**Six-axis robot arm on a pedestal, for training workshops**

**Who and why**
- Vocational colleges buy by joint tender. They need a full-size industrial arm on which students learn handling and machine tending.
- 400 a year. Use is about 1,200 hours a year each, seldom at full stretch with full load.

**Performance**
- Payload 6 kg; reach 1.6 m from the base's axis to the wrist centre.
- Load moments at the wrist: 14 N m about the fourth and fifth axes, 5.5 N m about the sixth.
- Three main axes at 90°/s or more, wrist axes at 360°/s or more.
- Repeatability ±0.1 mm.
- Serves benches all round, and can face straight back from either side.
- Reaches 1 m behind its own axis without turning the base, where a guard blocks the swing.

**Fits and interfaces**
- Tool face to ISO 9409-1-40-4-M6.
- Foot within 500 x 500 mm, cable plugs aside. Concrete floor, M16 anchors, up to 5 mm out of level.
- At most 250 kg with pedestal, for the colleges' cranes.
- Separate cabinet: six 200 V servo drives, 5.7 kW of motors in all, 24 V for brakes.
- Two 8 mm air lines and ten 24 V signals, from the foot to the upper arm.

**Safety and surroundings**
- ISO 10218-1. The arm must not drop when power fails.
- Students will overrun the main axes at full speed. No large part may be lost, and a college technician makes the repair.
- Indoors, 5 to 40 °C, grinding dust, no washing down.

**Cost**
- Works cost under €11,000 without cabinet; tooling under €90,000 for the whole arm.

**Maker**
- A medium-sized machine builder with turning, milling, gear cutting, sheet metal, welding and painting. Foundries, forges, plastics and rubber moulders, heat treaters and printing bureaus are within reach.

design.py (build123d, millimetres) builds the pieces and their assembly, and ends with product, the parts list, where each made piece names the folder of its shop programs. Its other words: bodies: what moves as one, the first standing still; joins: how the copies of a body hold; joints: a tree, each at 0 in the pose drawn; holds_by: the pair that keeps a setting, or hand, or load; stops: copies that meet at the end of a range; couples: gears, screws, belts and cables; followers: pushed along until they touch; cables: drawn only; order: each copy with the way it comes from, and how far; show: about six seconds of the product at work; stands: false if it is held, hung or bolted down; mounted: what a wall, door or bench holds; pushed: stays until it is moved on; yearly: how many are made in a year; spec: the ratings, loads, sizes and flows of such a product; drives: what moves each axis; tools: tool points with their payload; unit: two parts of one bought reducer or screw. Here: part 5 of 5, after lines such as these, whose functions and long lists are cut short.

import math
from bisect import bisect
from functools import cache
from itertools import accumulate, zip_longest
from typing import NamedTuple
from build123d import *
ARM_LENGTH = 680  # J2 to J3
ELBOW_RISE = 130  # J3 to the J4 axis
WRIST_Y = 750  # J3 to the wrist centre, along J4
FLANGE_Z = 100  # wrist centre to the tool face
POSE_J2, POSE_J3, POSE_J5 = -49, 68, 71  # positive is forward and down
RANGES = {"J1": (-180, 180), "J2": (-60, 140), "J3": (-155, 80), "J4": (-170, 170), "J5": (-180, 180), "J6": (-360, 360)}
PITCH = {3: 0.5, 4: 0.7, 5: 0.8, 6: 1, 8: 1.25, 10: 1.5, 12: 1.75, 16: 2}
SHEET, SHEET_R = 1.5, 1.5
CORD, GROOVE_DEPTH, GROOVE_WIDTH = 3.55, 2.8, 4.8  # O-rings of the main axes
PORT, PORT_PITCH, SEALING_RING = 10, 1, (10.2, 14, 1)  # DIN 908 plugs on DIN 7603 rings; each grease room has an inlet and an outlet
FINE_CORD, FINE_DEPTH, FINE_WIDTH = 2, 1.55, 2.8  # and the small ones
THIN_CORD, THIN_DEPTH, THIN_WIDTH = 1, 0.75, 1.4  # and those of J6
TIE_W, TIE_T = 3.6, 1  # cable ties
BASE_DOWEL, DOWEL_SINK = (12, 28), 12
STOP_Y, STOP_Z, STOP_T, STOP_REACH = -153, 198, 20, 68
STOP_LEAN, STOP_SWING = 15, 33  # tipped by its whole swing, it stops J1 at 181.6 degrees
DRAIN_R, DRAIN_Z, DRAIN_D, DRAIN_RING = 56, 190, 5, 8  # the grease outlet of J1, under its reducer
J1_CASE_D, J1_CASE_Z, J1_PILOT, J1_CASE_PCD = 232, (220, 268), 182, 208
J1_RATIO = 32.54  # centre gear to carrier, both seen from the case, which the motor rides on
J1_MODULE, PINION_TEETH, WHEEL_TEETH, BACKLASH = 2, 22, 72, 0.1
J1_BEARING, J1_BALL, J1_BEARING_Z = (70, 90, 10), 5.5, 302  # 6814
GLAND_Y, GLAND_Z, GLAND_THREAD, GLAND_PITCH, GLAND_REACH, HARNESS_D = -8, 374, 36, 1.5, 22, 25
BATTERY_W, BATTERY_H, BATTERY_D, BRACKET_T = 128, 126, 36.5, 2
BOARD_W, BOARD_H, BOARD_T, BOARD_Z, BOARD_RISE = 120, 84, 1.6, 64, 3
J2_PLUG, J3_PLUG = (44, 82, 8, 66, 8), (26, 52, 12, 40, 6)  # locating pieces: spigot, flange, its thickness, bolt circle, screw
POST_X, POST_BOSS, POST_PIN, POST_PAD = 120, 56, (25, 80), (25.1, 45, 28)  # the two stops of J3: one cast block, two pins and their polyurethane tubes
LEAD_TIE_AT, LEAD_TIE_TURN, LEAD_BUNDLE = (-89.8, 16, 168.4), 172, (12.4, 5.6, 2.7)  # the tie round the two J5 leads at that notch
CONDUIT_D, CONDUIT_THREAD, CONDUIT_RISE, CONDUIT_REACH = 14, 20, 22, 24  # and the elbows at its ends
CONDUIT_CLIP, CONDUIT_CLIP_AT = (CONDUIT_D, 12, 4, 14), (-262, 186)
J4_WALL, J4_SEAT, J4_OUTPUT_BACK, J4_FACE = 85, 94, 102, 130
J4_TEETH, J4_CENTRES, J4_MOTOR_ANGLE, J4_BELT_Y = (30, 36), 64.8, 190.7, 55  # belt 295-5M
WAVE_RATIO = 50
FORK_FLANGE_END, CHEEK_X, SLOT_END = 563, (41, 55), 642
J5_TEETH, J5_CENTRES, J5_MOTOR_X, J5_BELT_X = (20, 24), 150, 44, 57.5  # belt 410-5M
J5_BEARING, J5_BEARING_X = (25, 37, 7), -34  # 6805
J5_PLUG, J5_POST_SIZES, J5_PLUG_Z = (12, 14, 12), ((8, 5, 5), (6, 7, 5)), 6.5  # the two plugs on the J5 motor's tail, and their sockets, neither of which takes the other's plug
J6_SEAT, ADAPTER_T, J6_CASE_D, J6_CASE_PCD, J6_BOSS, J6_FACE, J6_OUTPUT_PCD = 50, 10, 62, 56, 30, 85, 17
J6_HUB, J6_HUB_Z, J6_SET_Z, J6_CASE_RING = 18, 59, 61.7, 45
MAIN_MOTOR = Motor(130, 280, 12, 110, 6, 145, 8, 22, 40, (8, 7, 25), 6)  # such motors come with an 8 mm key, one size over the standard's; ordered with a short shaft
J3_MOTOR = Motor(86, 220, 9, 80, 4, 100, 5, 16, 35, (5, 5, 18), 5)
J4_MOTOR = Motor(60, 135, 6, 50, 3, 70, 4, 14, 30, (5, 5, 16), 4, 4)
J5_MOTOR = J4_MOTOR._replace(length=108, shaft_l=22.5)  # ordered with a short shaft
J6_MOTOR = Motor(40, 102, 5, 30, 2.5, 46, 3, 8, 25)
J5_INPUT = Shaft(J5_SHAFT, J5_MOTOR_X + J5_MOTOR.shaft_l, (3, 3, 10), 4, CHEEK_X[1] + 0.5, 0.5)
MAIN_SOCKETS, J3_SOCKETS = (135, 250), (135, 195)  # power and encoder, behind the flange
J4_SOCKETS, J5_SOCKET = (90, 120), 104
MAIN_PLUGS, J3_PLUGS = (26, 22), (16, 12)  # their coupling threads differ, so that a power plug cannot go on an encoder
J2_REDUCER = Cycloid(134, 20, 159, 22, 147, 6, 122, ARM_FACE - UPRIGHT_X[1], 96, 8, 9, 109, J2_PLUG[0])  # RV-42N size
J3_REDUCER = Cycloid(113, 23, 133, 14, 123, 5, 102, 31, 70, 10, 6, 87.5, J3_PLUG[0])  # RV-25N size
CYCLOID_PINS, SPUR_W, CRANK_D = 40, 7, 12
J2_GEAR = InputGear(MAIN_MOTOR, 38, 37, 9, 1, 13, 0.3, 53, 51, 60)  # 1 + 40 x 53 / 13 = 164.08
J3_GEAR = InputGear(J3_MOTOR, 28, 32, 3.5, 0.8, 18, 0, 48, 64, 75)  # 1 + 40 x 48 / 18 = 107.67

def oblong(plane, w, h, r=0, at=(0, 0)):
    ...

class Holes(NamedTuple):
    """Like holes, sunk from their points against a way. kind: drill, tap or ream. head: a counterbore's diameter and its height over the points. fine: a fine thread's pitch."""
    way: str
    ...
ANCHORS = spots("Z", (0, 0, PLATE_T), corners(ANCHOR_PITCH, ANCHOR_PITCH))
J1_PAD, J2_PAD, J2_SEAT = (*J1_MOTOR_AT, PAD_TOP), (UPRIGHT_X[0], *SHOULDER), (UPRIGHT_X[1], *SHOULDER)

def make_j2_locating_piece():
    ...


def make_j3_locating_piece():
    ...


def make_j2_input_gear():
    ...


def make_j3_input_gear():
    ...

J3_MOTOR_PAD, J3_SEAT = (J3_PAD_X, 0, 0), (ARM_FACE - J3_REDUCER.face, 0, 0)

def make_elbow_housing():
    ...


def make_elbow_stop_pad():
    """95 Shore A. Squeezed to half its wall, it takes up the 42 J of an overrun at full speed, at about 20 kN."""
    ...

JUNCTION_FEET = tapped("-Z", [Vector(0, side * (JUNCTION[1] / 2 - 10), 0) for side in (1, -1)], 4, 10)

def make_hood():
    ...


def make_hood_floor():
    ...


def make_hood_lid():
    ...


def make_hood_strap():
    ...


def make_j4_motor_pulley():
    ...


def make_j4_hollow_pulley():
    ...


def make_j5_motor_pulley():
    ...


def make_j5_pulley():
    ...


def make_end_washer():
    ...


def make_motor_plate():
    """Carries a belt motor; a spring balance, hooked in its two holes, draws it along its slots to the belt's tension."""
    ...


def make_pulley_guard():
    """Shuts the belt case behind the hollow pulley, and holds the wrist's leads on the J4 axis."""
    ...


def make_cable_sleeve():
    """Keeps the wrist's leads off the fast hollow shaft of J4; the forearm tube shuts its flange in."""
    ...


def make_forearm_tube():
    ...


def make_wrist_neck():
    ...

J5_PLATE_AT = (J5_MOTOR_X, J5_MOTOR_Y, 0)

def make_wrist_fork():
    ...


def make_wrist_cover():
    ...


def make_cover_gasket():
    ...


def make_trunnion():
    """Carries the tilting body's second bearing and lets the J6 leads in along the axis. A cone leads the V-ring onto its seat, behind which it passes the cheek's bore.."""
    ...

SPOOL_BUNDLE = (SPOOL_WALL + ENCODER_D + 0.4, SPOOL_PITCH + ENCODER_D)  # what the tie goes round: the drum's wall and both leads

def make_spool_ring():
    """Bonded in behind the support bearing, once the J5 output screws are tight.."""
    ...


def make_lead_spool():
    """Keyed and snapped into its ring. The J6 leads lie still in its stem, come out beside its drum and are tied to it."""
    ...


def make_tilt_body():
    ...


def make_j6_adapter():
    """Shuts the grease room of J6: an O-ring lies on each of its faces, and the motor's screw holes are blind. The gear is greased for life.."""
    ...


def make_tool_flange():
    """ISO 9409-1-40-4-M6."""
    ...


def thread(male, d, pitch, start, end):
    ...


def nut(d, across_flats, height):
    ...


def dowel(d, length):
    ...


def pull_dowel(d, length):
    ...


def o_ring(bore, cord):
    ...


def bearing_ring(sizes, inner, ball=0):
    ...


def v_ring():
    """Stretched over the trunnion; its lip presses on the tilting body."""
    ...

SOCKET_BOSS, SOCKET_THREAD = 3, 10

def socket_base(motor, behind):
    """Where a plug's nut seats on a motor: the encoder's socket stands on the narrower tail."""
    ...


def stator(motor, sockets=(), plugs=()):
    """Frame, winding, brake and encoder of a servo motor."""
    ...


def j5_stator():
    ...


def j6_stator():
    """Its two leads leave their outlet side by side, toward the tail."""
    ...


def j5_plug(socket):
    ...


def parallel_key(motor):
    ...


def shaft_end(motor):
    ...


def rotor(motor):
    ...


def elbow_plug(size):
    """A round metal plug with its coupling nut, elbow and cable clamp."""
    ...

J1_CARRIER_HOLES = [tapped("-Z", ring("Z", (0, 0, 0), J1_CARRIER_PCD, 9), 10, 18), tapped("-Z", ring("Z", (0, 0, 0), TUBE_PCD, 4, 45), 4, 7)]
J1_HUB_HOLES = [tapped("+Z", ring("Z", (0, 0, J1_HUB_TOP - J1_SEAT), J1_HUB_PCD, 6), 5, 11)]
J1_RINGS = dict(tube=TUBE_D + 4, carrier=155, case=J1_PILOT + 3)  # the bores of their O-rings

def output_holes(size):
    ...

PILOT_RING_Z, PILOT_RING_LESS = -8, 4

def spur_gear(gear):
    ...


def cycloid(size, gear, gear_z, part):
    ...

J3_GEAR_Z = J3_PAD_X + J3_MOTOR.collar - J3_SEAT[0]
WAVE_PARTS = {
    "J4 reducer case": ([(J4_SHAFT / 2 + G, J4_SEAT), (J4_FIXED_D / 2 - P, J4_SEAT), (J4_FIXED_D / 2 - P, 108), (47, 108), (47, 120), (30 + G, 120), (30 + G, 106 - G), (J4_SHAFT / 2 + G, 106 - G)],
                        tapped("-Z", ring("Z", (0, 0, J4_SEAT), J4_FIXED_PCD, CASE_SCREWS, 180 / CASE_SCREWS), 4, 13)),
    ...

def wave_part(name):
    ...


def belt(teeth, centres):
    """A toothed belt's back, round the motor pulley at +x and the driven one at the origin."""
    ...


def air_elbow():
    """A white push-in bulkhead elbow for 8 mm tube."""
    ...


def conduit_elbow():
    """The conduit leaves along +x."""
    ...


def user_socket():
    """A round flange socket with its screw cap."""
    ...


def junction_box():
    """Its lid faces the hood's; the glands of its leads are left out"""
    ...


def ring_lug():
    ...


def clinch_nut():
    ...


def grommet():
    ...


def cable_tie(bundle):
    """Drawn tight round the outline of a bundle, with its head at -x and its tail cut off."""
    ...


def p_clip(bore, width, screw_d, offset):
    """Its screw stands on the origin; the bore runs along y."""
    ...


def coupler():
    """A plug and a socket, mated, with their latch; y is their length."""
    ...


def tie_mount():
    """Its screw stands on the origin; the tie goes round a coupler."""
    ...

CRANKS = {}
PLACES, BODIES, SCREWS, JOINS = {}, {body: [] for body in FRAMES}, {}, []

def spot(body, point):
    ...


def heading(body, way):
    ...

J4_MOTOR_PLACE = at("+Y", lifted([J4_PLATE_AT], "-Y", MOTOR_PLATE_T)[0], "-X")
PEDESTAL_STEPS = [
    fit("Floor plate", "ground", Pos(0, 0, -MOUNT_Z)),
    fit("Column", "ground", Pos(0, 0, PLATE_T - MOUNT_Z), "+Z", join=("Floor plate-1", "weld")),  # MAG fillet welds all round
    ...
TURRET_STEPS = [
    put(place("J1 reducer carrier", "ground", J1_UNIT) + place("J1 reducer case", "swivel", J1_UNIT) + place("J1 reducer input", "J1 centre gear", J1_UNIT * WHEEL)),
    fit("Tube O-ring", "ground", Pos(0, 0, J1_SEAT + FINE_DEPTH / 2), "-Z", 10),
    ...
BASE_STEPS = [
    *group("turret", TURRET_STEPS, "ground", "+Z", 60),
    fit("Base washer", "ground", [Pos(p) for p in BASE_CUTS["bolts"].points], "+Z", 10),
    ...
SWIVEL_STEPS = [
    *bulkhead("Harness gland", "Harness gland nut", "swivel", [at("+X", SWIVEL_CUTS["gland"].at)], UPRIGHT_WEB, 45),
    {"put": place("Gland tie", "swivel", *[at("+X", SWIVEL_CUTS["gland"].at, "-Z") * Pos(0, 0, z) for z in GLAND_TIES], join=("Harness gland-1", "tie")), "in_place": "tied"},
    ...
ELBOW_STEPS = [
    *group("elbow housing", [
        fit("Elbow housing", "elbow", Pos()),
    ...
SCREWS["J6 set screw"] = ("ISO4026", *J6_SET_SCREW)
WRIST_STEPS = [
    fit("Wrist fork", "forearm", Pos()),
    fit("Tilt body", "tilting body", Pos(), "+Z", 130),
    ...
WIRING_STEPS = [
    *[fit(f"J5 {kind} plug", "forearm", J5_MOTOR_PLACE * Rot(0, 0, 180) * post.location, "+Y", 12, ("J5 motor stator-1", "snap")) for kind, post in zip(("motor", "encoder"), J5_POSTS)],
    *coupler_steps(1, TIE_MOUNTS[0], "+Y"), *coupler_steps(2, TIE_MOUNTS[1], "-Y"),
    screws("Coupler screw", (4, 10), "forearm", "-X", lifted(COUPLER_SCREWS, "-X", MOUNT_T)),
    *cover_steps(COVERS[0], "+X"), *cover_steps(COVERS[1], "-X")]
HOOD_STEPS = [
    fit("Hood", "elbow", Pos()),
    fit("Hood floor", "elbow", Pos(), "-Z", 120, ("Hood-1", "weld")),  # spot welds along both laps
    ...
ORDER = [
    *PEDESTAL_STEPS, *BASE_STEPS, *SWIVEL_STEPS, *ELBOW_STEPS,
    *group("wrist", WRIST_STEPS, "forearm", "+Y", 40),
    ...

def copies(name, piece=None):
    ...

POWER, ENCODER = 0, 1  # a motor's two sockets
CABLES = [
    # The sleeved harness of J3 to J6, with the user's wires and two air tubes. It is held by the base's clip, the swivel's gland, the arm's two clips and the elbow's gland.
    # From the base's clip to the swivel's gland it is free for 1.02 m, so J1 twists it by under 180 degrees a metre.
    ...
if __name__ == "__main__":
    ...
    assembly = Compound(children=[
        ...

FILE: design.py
        PLACES["J2 locating piece"][0] * make_j2_locating_piece(),  # J2 locating piece-1
        PLACES["J2 locating O-ring"][0] * o_ring(J2_PLUG[0] - PILOT_RING_LESS, FINE_CORD),  # J2 locating O-ring-1
        *copies("J2 output screw"),  # J2 output screw
        *copies("J2 locating screw"),  # J2 locating screw
        PLACES["J2 input gear"][0] * make_j2_input_gear(),  # J2 input gear-1
        *copies("J2 gear screw"),  # J2 gear screw
        *copies("Main motor plug", elbow_plug(MAIN_PLUGS[POWER])),  # Main motor plug
        *copies("Main encoder plug", elbow_plug(MAIN_PLUGS[ENCODER])),  # Main encoder plug
        PLACES["Elbow housing"][0] * make_elbow_housing(),  # Elbow housing-1
        PLACES["J3 reducer case"][0] * cycloid(J3_REDUCER, J3_GEAR, J3_GEAR_Z, "case"),  # J3 reducer case-1
        PLACES["J3 reducer output"][0] * cycloid(J3_REDUCER, J3_GEAR, J3_GEAR_Z, "output"),  # J3 reducer output-1
        *copies("J3 reducer spur gear", spur_gear(J3_GEAR)),  # J3 reducer spur gear
        PLACES["J3 pilot O-ring"][0] * o_ring(J3_REDUCER.body - PILOT_RING_LESS, FINE_CORD),  # J3 pilot O-ring-1
        *copies("J3 case screw"),  # J3 case screw
        PLACES["J3 face O-ring"][0] * o_ring(J3_REDUCER.o_ring, CORD),  # J3 face O-ring-1
        *copies("Elbow stop pin", pull_dowel(*POST_PIN)),  # Elbow stop pin
        *copies("Elbow stop pad", make_elbow_stop_pad()),  # Elbow stop pad
        PLACES["J3 locating piece"][0] * make_j3_locating_piece(),  # J3 locating piece-1
        PLACES["J3 locating O-ring"][0] * o_ring(J3_PLUG[0] - PILOT_RING_LESS, FINE_CORD),  # J3 locating O-ring-1
        *copies("J3 output screw"),  # J3 output screw
        *copies("J3 locating screw"),  # J3 locating screw
        PLACES["J3 motor stator"][0] * stator(J3_MOTOR, J3_SOCKETS, J3_PLUGS),  # J3 motor stator-1
        PLACES["J3 motor rotor"][0] * rotor(J3_MOTOR),  # J3 motor rotor-1
        PLACES["J3 motor key"][0] * parallel_key(J3_MOTOR),  # J3 motor key-1
        PLACES["J3 motor O-ring"][0] * o_ring(J3_MOTOR.spigot, FINE_CORD),  # J3 motor O-ring-1
        PLACES["J3 input gear"][0] * make_j3_input_gear(),  # J3 input gear-1
        *copies("J3 gear screw"),  # J3 gear screw
        *copies("J3 motor screw"),  # J3 motor screw
        PLACES["J3 motor plug"][0] * elbow_plug(J3_PLUGS[POWER]),  # J3 motor plug-1
        PLACES["J3 encoder plug"][0] * elbow_plug(J3_PLUGS[ENCODER]),  # J3 encoder plug-1
        PLACES["J4 reducer case"][0] * wave_part("J4 reducer case"),  # J4 reducer case-1
        PLACES["J4 reducer output"][0] * wave_part("J4 reducer output"),  # J4 reducer output-1
        PLACES["J4 wave generator"][0] * wave_part("J4 wave generator"),  # J4 wave generator-1
        *copies("J4 case screw"),  # J4 case screw
        PLACES["J4 hollow pulley"][0] * make_j4_hollow_pulley(),  # J4 hollow pulley-1
        *copies("J4 pulley screw"),  # J4 pulley screw
        PLACES["Cable sleeve"][0] * make_cable_sleeve(),  # Cable sleeve-1
        PLACES["J4 motor stator"][0] * stator(J4_MOTOR, J4_SOCKETS),  # J4 motor stator-1
        PLACES["J4 motor rotor"][0] * rotor(J4_MOTOR),  # J4 motor rotor-1
        *copies("Motor plate", make_motor_plate()),  # Motor plate
        *copies("Belt motor screw"),  # Belt motor screw
        PLACES["J4 motor pulley"][0] * make_j4_motor_pulley(),  # J4 motor pulley-1
        *copies("Belt motor key", parallel_key(J4_MOTOR)),  # Belt motor key
        *copies("End washer", make_end_washer()),  # End washer
        *copies("End screw"),  # End screw
        PLACES["J4 belt"][0] * belt(J4_TEETH, J4_CENTRES),  # J4 belt-1
        *copies("Motor plate screw"),  # Motor plate screw
        PLACES["Pulley guard"][0] * make_pulley_guard(),  # Pulley guard-1
        *copies("Grommet", grommet()),  # Grommet
        *copies("Guard screw"),  # Guard screw
        PLACES["Forearm tube"][0] * make_forearm_tube(),  # Forearm tube-1
        *copies("Forearm screw"),  # Forearm screw
        PLACES["Wrist neck"][0] * make_wrist_neck(),  # Wrist neck-1
        *copies("Neck screw"),  # Neck screw
        *copies("Wrist dowel", dowel(6, 16)),  # Wrist dowel
        PLACES["Wrist fork"][0] * make_wrist_fork(),  # Wrist fork-1
        PLACES["Tilt body"][0] * make_tilt_body(),  # Tilt body-1
        PLACES["J5 reducer case"][0] * wave_part("J5 reducer case"),  # J5 reducer case-1
        PLACES["J5 reducer output"][0] * wave_part("J5 reducer output"),  # J5 reducer output-1
        PLACES["J5 wave generator"][0] * wave_part("J5 wave generator"),  # J5 wave generator-1
        *copies("J5 case screw"),  # J5 case screw
        *copies("J5 output screw"),  # J5 output screw
        PLACES["J5 bearing inner"][0] * bearing_ring(J5_BEARING, True),  # J5 bearing inner-1
        PLACES["J5 bearing outer"][0] * bearing_ring(J5_BEARING, False),  # J5 bearing outer-1
        PLACES["V-ring"][0] * v_ring(),  # V-ring-1
        PLACES["Trunnion"][0] * make_trunnion(),  # Trunnion-1
        *copies("Trunnion screw"),  # Trunnion screw
        PLACES["Spool ring"][0] * make_spool_ring(),  # Spool ring-1
        PLACES["Lead spool"][0] * make_lead_spool(),  # Lead spool-1
        PLACES["Spool tie"][0] * cable_tie(oblong(Plane.XY, *SPOOL_BUNDLE)),  # Spool tie-1
        PLACES["J6 motor stator"][0] * j6_stator(),  # J6 motor stator-1
        PLACES["J6 motor rotor"][0] * rotor(J6_MOTOR),  # J6 motor rotor-1
        PLACES["J6 adapter"][0] * make_j6_adapter(),  # J6 adapter-1
        PLACES["J6 motor O-ring"][0] * o_ring(J6_MOTOR.spigot, THIN_CORD),  # J6 motor O-ring-1
        PLACES["J6 case O-ring"][0] * o_ring(J6_CASE_RING, THIN_CORD),  # J6 case O-ring-1
        *copies("J6 motor screw"),  # J6 motor screw
        PLACES["J6 reducer case"][0] * wave_part("J6 reducer case"),  # J6 reducer case-1
        PLACES["J6 reducer output"][0] * wave_part("J6 reducer output"),  # J6 reducer output-1
        PLACES["J6 wave generator"][0] * wave_part("J6 wave generator"),  # J6 wave generator-1
        *copies("J6 set screw"),  # J6 set screw
        *copies("J6 case screw"),  # J6 case screw
        *copies("Coupler clip", tie_mount()),  # Coupler clip
        *copies("J6 coupler", coupler()),  # J6 coupler
        *copies("Coupler screw"),  # Coupler screw
        PLACES["Tool flange"][0] * make_tool_flange(),  # Tool flange-1
        *copies("Flange screw"),  # Flange screw
        PLACES["J5 motor stator"][0] * j5_stator(),  # J5 motor stator-1
        PLACES["J5 motor rotor"][0] * rotor(J5_MOTOR),  # J5 motor rotor-1
        PLACES["J5 motor pulley"][0] * make_j5_motor_pulley(),  # J5 motor pulley-1
        PLACES["J5 input key"][0] * parallel_key(J5_INPUT),  # J5 input key-1
        PLACES["J5 pulley"][0] * make_j5_pulley(),  # J5 pulley-1
        PLACES["J5 belt"][0] * belt(J5_TEETH, J5_CENTRES),  # J5 belt-1
        PLACES["J5 motor plug"][0] * j5_plug(J5_POST_SIZES[POWER]),  # J5 motor plug-1
        PLACES["J5 encoder plug"][0] * j5_plug(J5_POST_SIZES[ENCODER]),  # J5 encoder plug-1
        *copies("Cover gasket", make_cover_gasket()),  # Cover gasket
        *copies("Wrist cover", make_wrist_cover()),  # Wrist cover
        *copies("Cover screw"),  # Cover screw
        PLACES["Hood"][0] * make_hood(),  # Hood-1
        PLACES["Hood floor"][0] * make_hood_floor(),  # Hood floor-1
        *copies("Clinch nut", clinch_nut()),  # Clinch nut
        *copies("Conduit gland", conduit_elbow()),  # Conduit gland
        *copies("Conduit gland nut", nut(CONDUIT_THREAD, 25, 5)),  # Conduit gland nut
        PLACES["Conduit clip"][0] * p_clip(*CONDUIT_CLIP),  # Conduit clip-1
        *copies("Conduit clip screw"),  # Conduit clip screw
        *copies("Hood earth screw"),  # Hood earth screw
        PLACES["Earth lug"][0] * ring_lug(),  # Earth lug-1
        PLACES["Hood earth nut"][0] * nut(5, 8, 4.7),  # Hood earth nut-1
        *copies("Air elbow", air_elbow()),  # Air elbow
        *copies("Air elbow nut", nut(16, 21, 5)),  # Air elbow nut
        PLACES["User socket"][0] * user_socket(),  # User socket-1
        *copies("Socket screw"),  # Socket screw
        *copies("Socket nut", nut(3, 5.5, 2.4)),  # Socket nut
        PLACES["Junction box"][0] * junction_box(),  # Junction box-1
        *copies("Junction box screw"),  # Junction box screw
        *copies("Fork screw"),  # Fork screw
        PLACES["Lead tie"][0] * cable_tie(oblong(Plane.XY, *LEAD_BUNDLE)),  # Lead tie-1
        PLACES["Hood strap"][0] * make_hood_strap(),  # Hood strap-1
        *copies("Strap screw"),  # Strap screw
        *copies("Hood screw"),  # Hood screw
        *copies("Hood floor screw"),  # Hood floor screw
        PLACES["Hood lid"][0] * make_hood_lid(),  # Hood lid-1
        *copies("Lid screw"),  # Lid screw
    ])

YELLOW, WHITE, BLACK, GRAPHITE = "#e6a81e paint", "#dcdfd8 paint", "#1c1d20 paint", "#34383f paint"
IRON, CAST_ALLOY, BAR_ALLOY, MILD, SHEET_STEEL, GEAR_STEEL, SHAFT_STEEL = "ductile iron", "aluminium A356", "aluminium 6061-T6", "mild steel S235", "steel DC01", "case-hardening steel 16MnCr5", "steel C45"
MADE = {
    "Floor plate": (MILD, WHITE), "Column": (MILD, WHITE), "Top plate": (MILD, WHITE),
    "Base": (IRON, YELLOW), "Connector panel": (MILD, YELLOW), "Harness bracket": (MILD, YELLOW), "Swing stop": (MILD, YELLOW), "Stop pad": ("rubber NBR", "black rubber"), "Name plate": ("aluminium 5052-H32", GRAPHITE),
    "Cable tube": (SHAFT_STEEL, "blackened steel"), "Centre wheel": (GEAR_STEEL, "steel"), "J1 pinion": (GEAR_STEEL, "steel"), "Pinion washer": (MILD, "blackened steel"),
    "Swivel": (IRON, YELLOW), "Battery bracket": (SHEET_STEEL, BLACK), "Battery cover": (SHEET_STEEL, BLACK), "Battery board": ("FR4", "green"),
    "Lower arm": (IRON, YELLOW), "Buffer": ("rubber NBR", "black rubber"), "Buffer core": ("alloy steel 42CrMo4", "steel"), "J2 locating piece": (SHAFT_STEEL, YELLOW), "J3 locating piece": (SHAFT_STEEL, YELLOW),
    "J2 input gear": (GEAR_STEEL, "steel"), "J3 input gear": (GEAR_STEEL, "steel"),
    "Elbow housing": (CAST_ALLOY, YELLOW), "Hood": (SHEET_STEEL, GRAPHITE), "Hood floor": (SHEET_STEEL, GRAPHITE), "Hood lid": (SHEET_STEEL, GRAPHITE), "Hood strap": ("structural steel S355", GRAPHITE),
    "J4 motor pulley": (BAR_ALLOY, "aluminium"), "J4 hollow pulley": (BAR_ALLOY, "aluminium"), "J5 motor pulley": (BAR_ALLOY, "aluminium"), "J5 pulley": (BAR_ALLOY, "aluminium"),
    "Motor plate": (MILD, "zinc steel"), "Pulley guard": (SHEET_STEEL, GRAPHITE), "Cable sleeve": ("acetal (POM)", "white plastic"), "Forearm tube": (CAST_ALLOY, YELLOW),
    "Wrist neck": (CAST_ALLOY, YELLOW), "Wrist fork": (CAST_ALLOY, YELLOW), "Wrist cover": (CAST_ALLOY, YELLOW), "Trunnion": (SHAFT_STEEL, "blackened steel"),
    "Tilt body": (CAST_ALLOY, YELLOW), "J6 adapter": (BAR_ALLOY, "aluminium"), "Tool flange": (SHAFT_STEEL, "blackened steel"),
    "Cable liner": ("acetal (POM)", "white plastic"), "Elbow stop pad": ("TPU", "black rubber"), "Cover gasket": ("rubber NBR", "black rubber"),
    "End washer": (MILD, "blackened steel"), "Spool ring": (BAR_ALLOY, "aluminium"), "Lead spool": ("PA12", "white plastic")}


def bought(name, finish, material, grams, threads=()):
    return {"bought": name, "finish": finish, "material": material, "grams": grams, **({"threads": list(threads)} if threads else {})}


def threads_of(*holes):
    return [t for h in holes if isinstance(h, Holes) and h.kind == "tap" for t in h.threads()]


def motor_pieces(size, name, motor, grams, sockets=(), plugs=()):
    posts = [thread(True, plug, 1, socket_base(motor, s), socket_base(motor, s) + Vector(SOCKET_THREAD, 0, 0)) for s, plug in zip(sockets, plugs)]
    return {size + " motor stator": bought(name, BLACK, "steel", grams * 0.75, posts),
            size + " motor rotor": bought(name, "steel", "steel", grams * 0.25, threads_of(shaft_end(motor)) if motor.key else ())}


def fitting_pieces(name, what, finish, material, grams, d, pitch, reach, nut_h):
    return {name: bought(what, finish, material, grams, [thread(True, d, pitch, (0, 0, 0), (0, 0, -reach))]),
            name + " nut": bought(f"lock nut M{d}x{pitch}", finish, material, grams / 8, [thread(False, d, pitch, (0, 0, 0), (0, 0, nut_h))])}


def plug_piece(name, finish, grams, d):
    return bought(name, finish, "aluminium", grams, [thread(False, d, 1, (0, 0, 0), (0, 0, SOCKET_THREAD + 1))])


def ring_piece(bore, cord):
    return {"bought": f"ORING {bore:g}x{cord:g}", "material": "rubber NBR"}


RV50C, RV42N, RV25N = "hollow cycloidal reducer RV-50C, 490 N m", "cycloidal reducer RV-42N, 164.07:1, 412 N m", "cycloidal reducer RV-25N, 107.66:1, 245 N m"
WAVE_UNITS = {"J4": ("hollow strain wave reducer size 25, 50:1, 51 N m, with crossed-roller bearing for 258 N m of tilt", 1450),
              "J5": ("strain wave reducer size 17, 50:1, 21 N m, with crossed-roller bearing", 520),
              "J6": ("flat strain wave reducer size 17, 50:1, 11 N m, with sealed crossed-roller bearing", 460)}
SERVO = "AC servo motor 200 V {}, 3000 rpm rated and 5000 at most, with 24 V brake and 17-bit absolute encoder"
SEALED_SERVO = SERVO + ", its shaft sealed"  # an oil seal in the flange, where the shaft stands in a grease room
BOUGHT = {
    "J1 reducer carrier": bought(RV50C, "steel", "steel", 6400, threads_of(*J1_CARRIER_HOLES)), "J1 reducer case": bought(RV50C, YELLOW, "steel", 7000),
    "J1 reducer input": bought(RV50C, "steel", "steel", 1500, threads_of(*J1_HUB_HOLES)),
    "J2 reducer case": bought(RV42N, YELLOW, "steel", 1800), "J2 reducer output": bought(RV42N, "steel", "steel", 3740, threads_of(output_holes(J2_REDUCER))), "J2 reducer spur gear": bought(RV42N, "steel", "steel", 130),
    "J3 reducer case": bought(RV25N, YELLOW, "steel", 1150), "J3 reducer output": bought(RV25N, "steel", "steel", 2500, threads_of(output_holes(J3_REDUCER))), "J3 reducer spur gear": bought(RV25N, "steel", "steel", 75),
    **{name: bought(WAVE_UNITS[name[:2]][0], "blackened steel", "steel", WAVE_UNITS[name[:2]][1] * (0.2 if "wave" in name else 0.4), threads_of(*features)) for name, (profile, *features) in WAVE_PARTS.items()},
    **motor_pieces("Main", SEALED_SERVO.format("2 kW, 6.4 N m"), MAIN_MOTOR, 12500, MAIN_SOCKETS, MAIN_PLUGS), **motor_pieces("J3", SEALED_SERVO.format("1 kW, 3.2 N m"), J3_MOTOR, 5200, J3_SOCKETS, J3_PLUGS),
    **motor_pieces("J4", SERVO.format("400 W, 1.27 N m"), J4_MOTOR, 1800), **motor_pieces("J5", SERVO.format("200 W, 0.64 N m"), J5_MOTOR, 1300), **motor_pieces("J6", SEALED_SERVO.format("100 W, 0.32 N m"), J6_MOTOR, 650),
    "Main motor plug": plug_piece("keyed round elbow power plug size 18, 500 V 46 A", "nickel", 110, MAIN_PLUGS[POWER]),
    "Main encoder plug": plug_piece("screened round elbow signal plug size 14, 10 contacts, 60 V 5 A", "nickel", 75, MAIN_PLUGS[ENCODER]),
    "J3 motor plug": plug_piece("keyed round elbow power plug M16, 500 V 20 A", "black plastic", 40, J3_PLUGS[POWER]),
    "J3 encoder plug": plug_piece("screened round elbow signal plug M12, A-coded, 8 contacts, 30 V 2 A", "black plastic", 22, J3_PLUGS[ENCODER]),
    "J5 motor plug": bought("keyed latching elbow power plug for a small servo motor, 6 contacts, 300 V 5 A", "black plastic", "PA6", 4),
    "J5 encoder plug": bought("screened latching elbow signal plug for a small servo motor, 9 contacts, 50 V 1 A", "black plastic", "PA6", 4),
    "Main motor key": bought("parallel key DIN 6885 A 8x7x25", "steel", "steel", 10), "J3 motor key": bought("parallel key DIN 6885 A 5x5x18", "steel", "steel", 3),
    "Belt motor key": bought("parallel key DIN 6885 A 5x5x16", "steel", "steel", 3), "J5 input key": bought("parallel key DIN 6885 A 3x3x10", "steel", "steel", 0.7),
    "J1 bearing inner": bought("ball bearing 6814", "steel", "steel", 60), "J1 bearing outer": bought("ball bearing 6814", "steel", "steel", 75),
    "J5 bearing inner": {"bought": "BEARING 6805"}, "J5 bearing outer": {"bought": "BEARING 6805"},  # greased for life, with two lip seals (2RS)
    "Oil seal": bought("radial shaft seal 56x72x8", "black rubber", "rubber NBR", 18), "V-ring": bought("V-ring seal V-35A", "black rubber", "rubber NBR", 3),
    "J4 belt": bought("toothed belt HTD 295-5M-9", "black rubber", "rubber CR", 11), "J5 belt": bought("toothed belt HTD 410-5M-9", "black rubber", "rubber CR", 15),
    "Tube O-ring": ring_piece(J1_RINGS["tube"], FINE_CORD), "J1 case O-ring": ring_piece(J1_RINGS["case"], CORD), "J1 carrier O-ring": ring_piece(J1_RINGS["carrier"], CORD),
    "Drain O-ring": ring_piece(DRAIN_RING, FINE_CORD), "Main motor O-ring": ring_piece(MAIN_MOTOR.spigot, FINE_CORD), "J3 motor O-ring": ring_piece(J3_MOTOR.spigot, FINE_CORD),
    "J6 motor O-ring": ring_piece(J6_MOTOR.spigot, THIN_CORD), "J6 case O-ring": ring_piece(J6_CASE_RING, THIN_CORD),
    **{f"{axis} {name} O-ring": ring_piece(*sizes) for axis, size in (("J2", J2_REDUCER), ("J3", J3_REDUCER))
       for name, sizes in (("pilot", (size.body - PILOT_RING_LESS, FINE_CORD)), ("face", (size.o_ring, CORD)), ("locating", (size.plug - PILOT_RING_LESS, FINE_CORD)))},
    "Grease plug": bought("screw plug DIN 908 M10x1", YELLOW, "steel", 7, [thread(True, PORT, PORT_PITCH, (0, 0, 0), (0, 0, -8))]),
    "Sealing ring": bought("sealing ring DIN 7603 A 10x14x1", "copper", "copper", 0.6),
    **{f"{kind} connector{part}": bought(name, finish, material, grams) for kind, name in (("Short", "heavy-duty connector Han 6 B, 24 contacts, 250 V 10 A"), ("Tall", "heavy-duty connector Han 16 B with modular inserts, 250 V, 10 to 40 A"))
       for part, finish, material, grams in (("", "#7d8187 paint", "aluminium", 180), (" insert", "#c9c8bd plastic", "PC", 90))},
    **fitting_pieces("Air inlet", "push-in bulkhead fitting for 8 mm air tube", "nickel", "brass", 25, 14, 1, 14, 4),
    **fitting_pieces("Air elbow", "push-in bulkhead elbow for 8 mm air tube", "#d9dacd plastic", "PA6", 15, 16, 1, 12, 5),
    **fitting_pieces("Harness gland", "cable gland M36 with clamp", "black plastic", "PA6", 55, GLAND_THREAD, GLAND_PITCH, GLAND_REACH, 6),
    **fitting_pieces("Conduit gland", "conduit elbow gland M20", "black plastic", "PA6", 18, CONDUIT_THREAD, 1.5, 10, 5),
    "User socket": bought("round flange socket with cap, 12 contacts, 60 V 5 A", "black plastic", "aluminium", 60),
    "Junction box": bought("junction box 80 x 110 x 85, IP66, with glands, 30 plug-in terminals 320 V 17.5 A and, behind a partition, four screened encoder couplers", "grey plastic", "PC", 380, threads_of(JUNCTION_FEET)),
    "Earth lug": bought("ring cable lug DIN 46234 5-2.5", "tin", "copper", 1), "Hood earth nut": {"bought": "ISO4032 M5"},
    "Grommet": bought("push-in rubber grommet 26 x 20", "black rubber", "rubber EPDM", 4),
    **{name: bought(f"cable tie {TIE_W} x {length}", "white plastic", "PA6", length / 250) for name, length in (("Spool tie", 100), ("Lead tie", 100), ("Gland tie", 200))},
    "Loop guide": bought("cushioned P-clip DIN 3016, 70 x 15", "black rubber", "steel", 35),
    "Harness clip": bought("cushioned P-clip DIN 3016, 25 x 15", "black rubber", "steel", 16), "Conduit clip": bought("cushioned P-clip DIN 3016, 14 x 12", "black rubber", "steel", 7),
    "Coupler clip": bought("screw-on cable tie mount with its tie", "black plastic", "PA6", 1),
    "J6 coupler": bought("latching wire-to-wire plug and socket Micro-Fit 3.0, 8 ways, 600 V 5 A", "black plastic", "PA6", 4),  # the two face opposite ways, so they cannot be crossed
    "Anchor": bought("chemical anchor stud M16", "zinc steel", "steel", 75, [thread(True, 16, PITCH[16], (0, 0, 0), (0, 0, 48))]),
    "Anchor washer": {"bought": "ISO7089 M16"}, "Anchor nut": {"bought": "ISO4032 M16"}, "Base washer": {"bought": "ISO7089 M16", "finish": "blackened steel"},
    "Base dowel": {"bought": "ISO2338 {}x{}".format(*BASE_DOWEL)}, "Wrist dowel": {"bought": "ISO2338 6x16"}, "Stop pin": bought("hardened pull dowel ISO 8735 12x45", YELLOW, "steel", 37),
    "Pad pin": bought("hardened pull dowel ISO 8735 16x50", YELLOW, "steel", 72), "Elbow stop pin": bought("hardened pull dowel ISO 8735 25x80", "steel", "steel", 280),
    "Buffer dowel": bought("hardened dowel ISO 8734 12x28", "steel", "steel", 24),
    "Stop washer": bought("wave spring washer DIN 137 B 12, 1.2 thick, 2.5 high when free", "blackened steel", "spring steel", 3),
    "Earth nut": {"bought": "ISO4032 M8"}, "Socket nut": {"bought": "ISO4032 M3"}, "Clinch nut": {"bought": "CLINCH M4"},
    "Board standoff": {"bought": f"STANDOFF M3x{BRACKET_T + BOARD_RISE}"}, "Cover standoff": {"bought": f"STANDOFF M3x{BATTERY_D - SHEET:g}"}}
# The aluminium castings are A356-T6; screws that go into them are tightened as class 8.8, over 1.5 diameters of thread or more.
# Screws of the drives are class 12.9 and go in with thread locker, those that enter a grease room with sealant; their spring washers are left out
PAINTED_SCREWS = ("J1 case screw", "Panel screw", "Neck screw", "J3 case screw", "J2 output screw", "J3 output screw", "J2 locating screw", "J3 locating screw", "Cover screw")
BRIGHT_SCREWS = ("Earth screw", "Connector screw", "Battery cover screw", "Socket screw", "Board screw", "Junction box screw", "Hood earth screw")


def hinge(name, on_body, moves, point, way, pose=0):
    limits = {"range": [end - pose for end in RANGES[name]]} if name in RANGES else {}
    return {"name": name, "type": "hinge", "on": on_body, "moves": moves, "at": spot(on_body, point), "axis": heading(on_body, way), **limits}


def drive(joint, motor, number, rated, peak, speed):
    return {"joint": joint, "by": [f"{motor} motor stator-{number}", f"{motor} motor rotor-{number}"], "rated": rated, "peak": peak, "speed": speed, "brake": True}


def cycloid_couples(axis, gear, moving):
    """The cranks turn once for each pin of the case; the input gear is the sun between their spur gears, which ride on the output. moving: the part that the axis turns."""
    sense = 1 if moving == "output" else -1
    cranks = [{"follows": f"{axis} crank {k}", "drive": axis, "ratio": -sense * CYCLOID_PINS, "between": [f"{axis} reducer spur gear-{k}", f"{axis} reducer {moving}-1"], "unit": True} for k in (1, 2)]
    ratio = -gear.spur_teeth / gear.teeth - 1 / CYCLOID_PINS
    return cranks + [{"follows": axis + " rotor", "drive": axis + " crank 1", "ratio": ratio, "between": [axis + " input gear-1", axis + " reducer spur gear-1"], "planet": True}]


product = {
    "name": "Six-axis industrial robot arm, 6 kg, on its pedestal",
    "yearly": 400,
    "pieces": {**{name: {"folder": name.lower().replace(" ", "_"), "material": material, "finish": finish} for name, (material, finish) in MADE.items()}, **BOUGHT,
               **{name: {"bought": f"{standard} M{d}x{length}", "finish": YELLOW if name in PAINTED_SCREWS else "zinc steel" if name in BRIGHT_SCREWS else "blackened steel"} for name, (standard, d, length) in SCREWS.items()}},
    "bodies": BODIES,
    "joins": JOINS,
    # Each axis has its whole range; with the elbow folded, the controller's work space keeps the wrist off the pedestal.
    "joints": [
        hinge("J1", "ground", "swivel", (0, 0, J1_CASE_Z[0] + 20), "+Z"),
        hinge("J2", "swivel", "lower arm", J2_SEAT, "-X", POSE_J2),
        hinge("J3", "lower arm", "elbow", (J3_SEAT[0], 0, ARM_LENGTH), "-X", POSE_J3),
        hinge("J4", "elbow", "forearm", (0, 114, ELBOW_RISE), "+Y"),
        hinge("J5", "forearm", "tilting body", (0, WRIST_Y, 0), "-X", POSE_J5),
        hinge("J6", "tilting body", "flange", (0, 0, 75), "+Z"),
        hinge("J1 centre gear", "swivel", "J1 centre gear", (0, 0, J1_BEARING_Z + 5), "+Z"),
        hinge("J1 rotor", "swivel", "J1 rotor", J1_PAD, "+Z"),
        hinge("J2 rotor", "swivel", "J2 rotor", J2_PAD, "-X"),
        hinge("J3 rotor", "elbow", "J3 rotor", J3_MOTOR_PAD, "-X"),
        *[hinge(crank, "lower arm", crank, point, "-X") for crank, point in CRANKS.items()],
        hinge("J4 input", "elbow", "J4 input", (0, J4_SEAT + 6, ELBOW_RISE), "+Y"),
        hinge("J4 rotor", "elbow", "J4 rotor", J4_MOTOR_PLACE.position, "+Y"),
        hinge("J5 input", "forearm", "J5 input", (CHEEK_X[1] - 2, WRIST_Y, 0), "-X"),
        hinge("J5 rotor", "forearm", "J5 rotor", J5_PLATE_AT, "-X"),
        hinge("J6 rotor", "tilting body", "J6 rotor", (0, 0, J6_SEAT), "+Z"),
        {**hinge("swing stop", "ground", "swing stop", (0, STOP_Y, STOP_Z), "+Y"), "range": [-STOP_SWING - STOP_LEAN, STOP_SWING - STOP_LEAN], "holds_by": ["Stop washer-1", "Swing stop-1"]}],
    "stops": [{"joint": "swing stop", "at": side * STOP_SWING - STOP_LEAN, "between": ["Swing stop-1", pad]} for side, pad in ((1, "Stop pad-1"), (-1, "Stop pad-2"))],
    "followers": [{"joint": "swing stop", "between": ["Swing stop-1", "Swivel-1"], "pushed": True}],
    "couples": [
        {"follows": "J1 centre gear", "drive": "J1", "ratio": -J1_RATIO, "between": ["J1 reducer input-1", "J1 reducer case-1"], "unit": True},
        {"follows": "J1 rotor", "drive": "J1 centre gear", "ratio": -WHEEL_TEETH / PINION_TEETH, "between": ["J1 pinion-1", "Centre wheel-1"]},
        *cycloid_couples("J2", J2_GEAR, "output"), *cycloid_couples("J3", J3_GEAR, "case"),
        {"follows": "J4 input", "drive": "J4", "ratio": -WAVE_RATIO, "between": ["J4 wave generator-1", "J4 reducer output-1"], "unit": True},
        {"follows": "J4 rotor", "drive": "J4 input", "between": ["J4 motor pulley-1", "J4 hollow pulley-1"], "belt": "J4 belt-1"},
        {"follows": "J5 input", "drive": "J5", "ratio": -WAVE_RATIO, "between": ["J5 wave generator-1", "J5 reducer output-1"], "unit": True},
        {"follows": "J5 rotor", "drive": "J5 input", "between": ["J5 motor pulley-1", "J5 pulley-1"], "belt": "J5 belt-1"},
        {"follows": "J6 rotor", "drive": "J6", "ratio": -WAVE_RATIO, "between": ["J6 wave generator-1", "J6 reducer output-1"], "unit": True}],
    # Each rating is the lesser of the reducer's and of the motor's through its gearing at 75 to 80 %.
    # At full reach with 6 kg, J2 holds 442 N m: 7 % over the torque at which its reducer's life is rated, and under half of its peak.
    "drives": [drive("J1", "Main", 1, 490, 1225, 145), drive("J2", "Main", 2, 412, 1029, 105), drive("J3", "J3", 1, 245, 612, 170),
               drive("J4", "J4", 1, 51, 127, 441), drive("J5", "J5", 1, 21, 44, 435), drive("J6", "J6", 1, 11, 23, 522)],
    "tools": [{"on": "Tool flange-1", "at": spot("flange", (0, 0, FLANGE_Z)), "payload_kg": 6}],

    # Electrics. The controller is a cabinet of its own, with six servo drivers, the brake relays and the stop buttons; the cables end at the base's three connectors.
    # Rails: motor phases, 200 V from the drivers, on the middle connector. Brakes, 24 V 5 A from the cabinet's fused supply, on the same connector; they draw 3.2 A.
    #        Encoders, 5 V 0.6 A from the drivers, on the right connector; 3.6 V 0.4 mA from the battery board (fused at 0.25 A, red 4 mm lead) keeps their counts.
    #        User's wires, 24 V 5 A from the cabinet's inputs and outputs, on the left connector.
    # Earth: a 4 mm lead from the middle connector to the panel's M8 stud; stud and base bear on masked patches of the panel. Each motor lead's earth core earths its link through the motor's flange,
    #        a 2.5 mm2 lead from the junction box the hood, by a stud of its own on a masked patch, and a lug under a clip's screw the lower arm; that lug is left out
    # J1, J2: 2 kW, 11.5 A, 35 A peak, drivers 1 and 2; each a black 10 mm lead (4 x 2.5 mm2, and 2 x 0.5 for its 0.9 A brake) and a green 6 mm encoder lead.
    # J3: 1 kW, 5.6 A, 17 A peak, driver 3; through the harness to the junction box, then a 7 mm lead (4 x 1 mm2, and 2 x 0.25 for its 0.5 A brake) and a 5 mm encoder lead.
    # J4: 400 W, 2.8 A, 8.4 A peak, driver 4; harness, junction box, then a 5.5 mm lead (4 x 0.5 mm2, and 2 x 0.2 for its 0.3 A brake) and a 4 mm encoder lead.
    # J5: 200 W, 1.5 A, 4.5 A peak, driver 5; likewise, through the J4 sleeve to the two plugs on the motor's tail.
    # J6: 100 W, 1.1 A, 3.3 A peak, driver 6; an orange 4 mm lead (6 x 0.2 mm2, with its 0.25 A brake) and a black 4 mm encoder lead, through the J4 sleeve to a coupler each, then by the coils and the trunnion.
    # Each encoder lead is screened from the driver to the motor, and shares no plug or terminal with a phase.
    # A stop button, on the cabinet or the pendant, drops the drivers' contactor and the brake relays; the brakes close by their springs. Each driver trips on overload. The arm has no fan.
    "cables": CABLES,
    "order": ORDER,
    "stands": False,
    "mounted": ["Floor plate-1", *(f"Anchor-{k + 1}" for k in range(len(ANCHORS)))],
    "show": [{"move": {"J2": 49, "J3": -68, "J5": -30}, "seconds": 1.3},
             {"move": {"J1": -70, "J2": 95, "J3": -60, "J5": -35}, "seconds": 1.3},
             {"move": {"J1": 0, "J2": 55, "J3": -95, "J4": 120, "J5": -130, "J6": 180}, "seconds": 1.3},
             {"move": {"J1": 115, "J2": 100, "J3": -65, "J4": 0, "J5": -35, "J6": -200}, "seconds": 1.5},
             {"move": {"J1": 0, "J2": 0, "J3": 0, "J4": 0, "J5": 0, "J6": 0}, "seconds": 1.6}],
    "spec": {"grams": 216000, "volts": 200, "watts": 5700, "mates": [["Tool flange-1", "PCD 40"]]}}
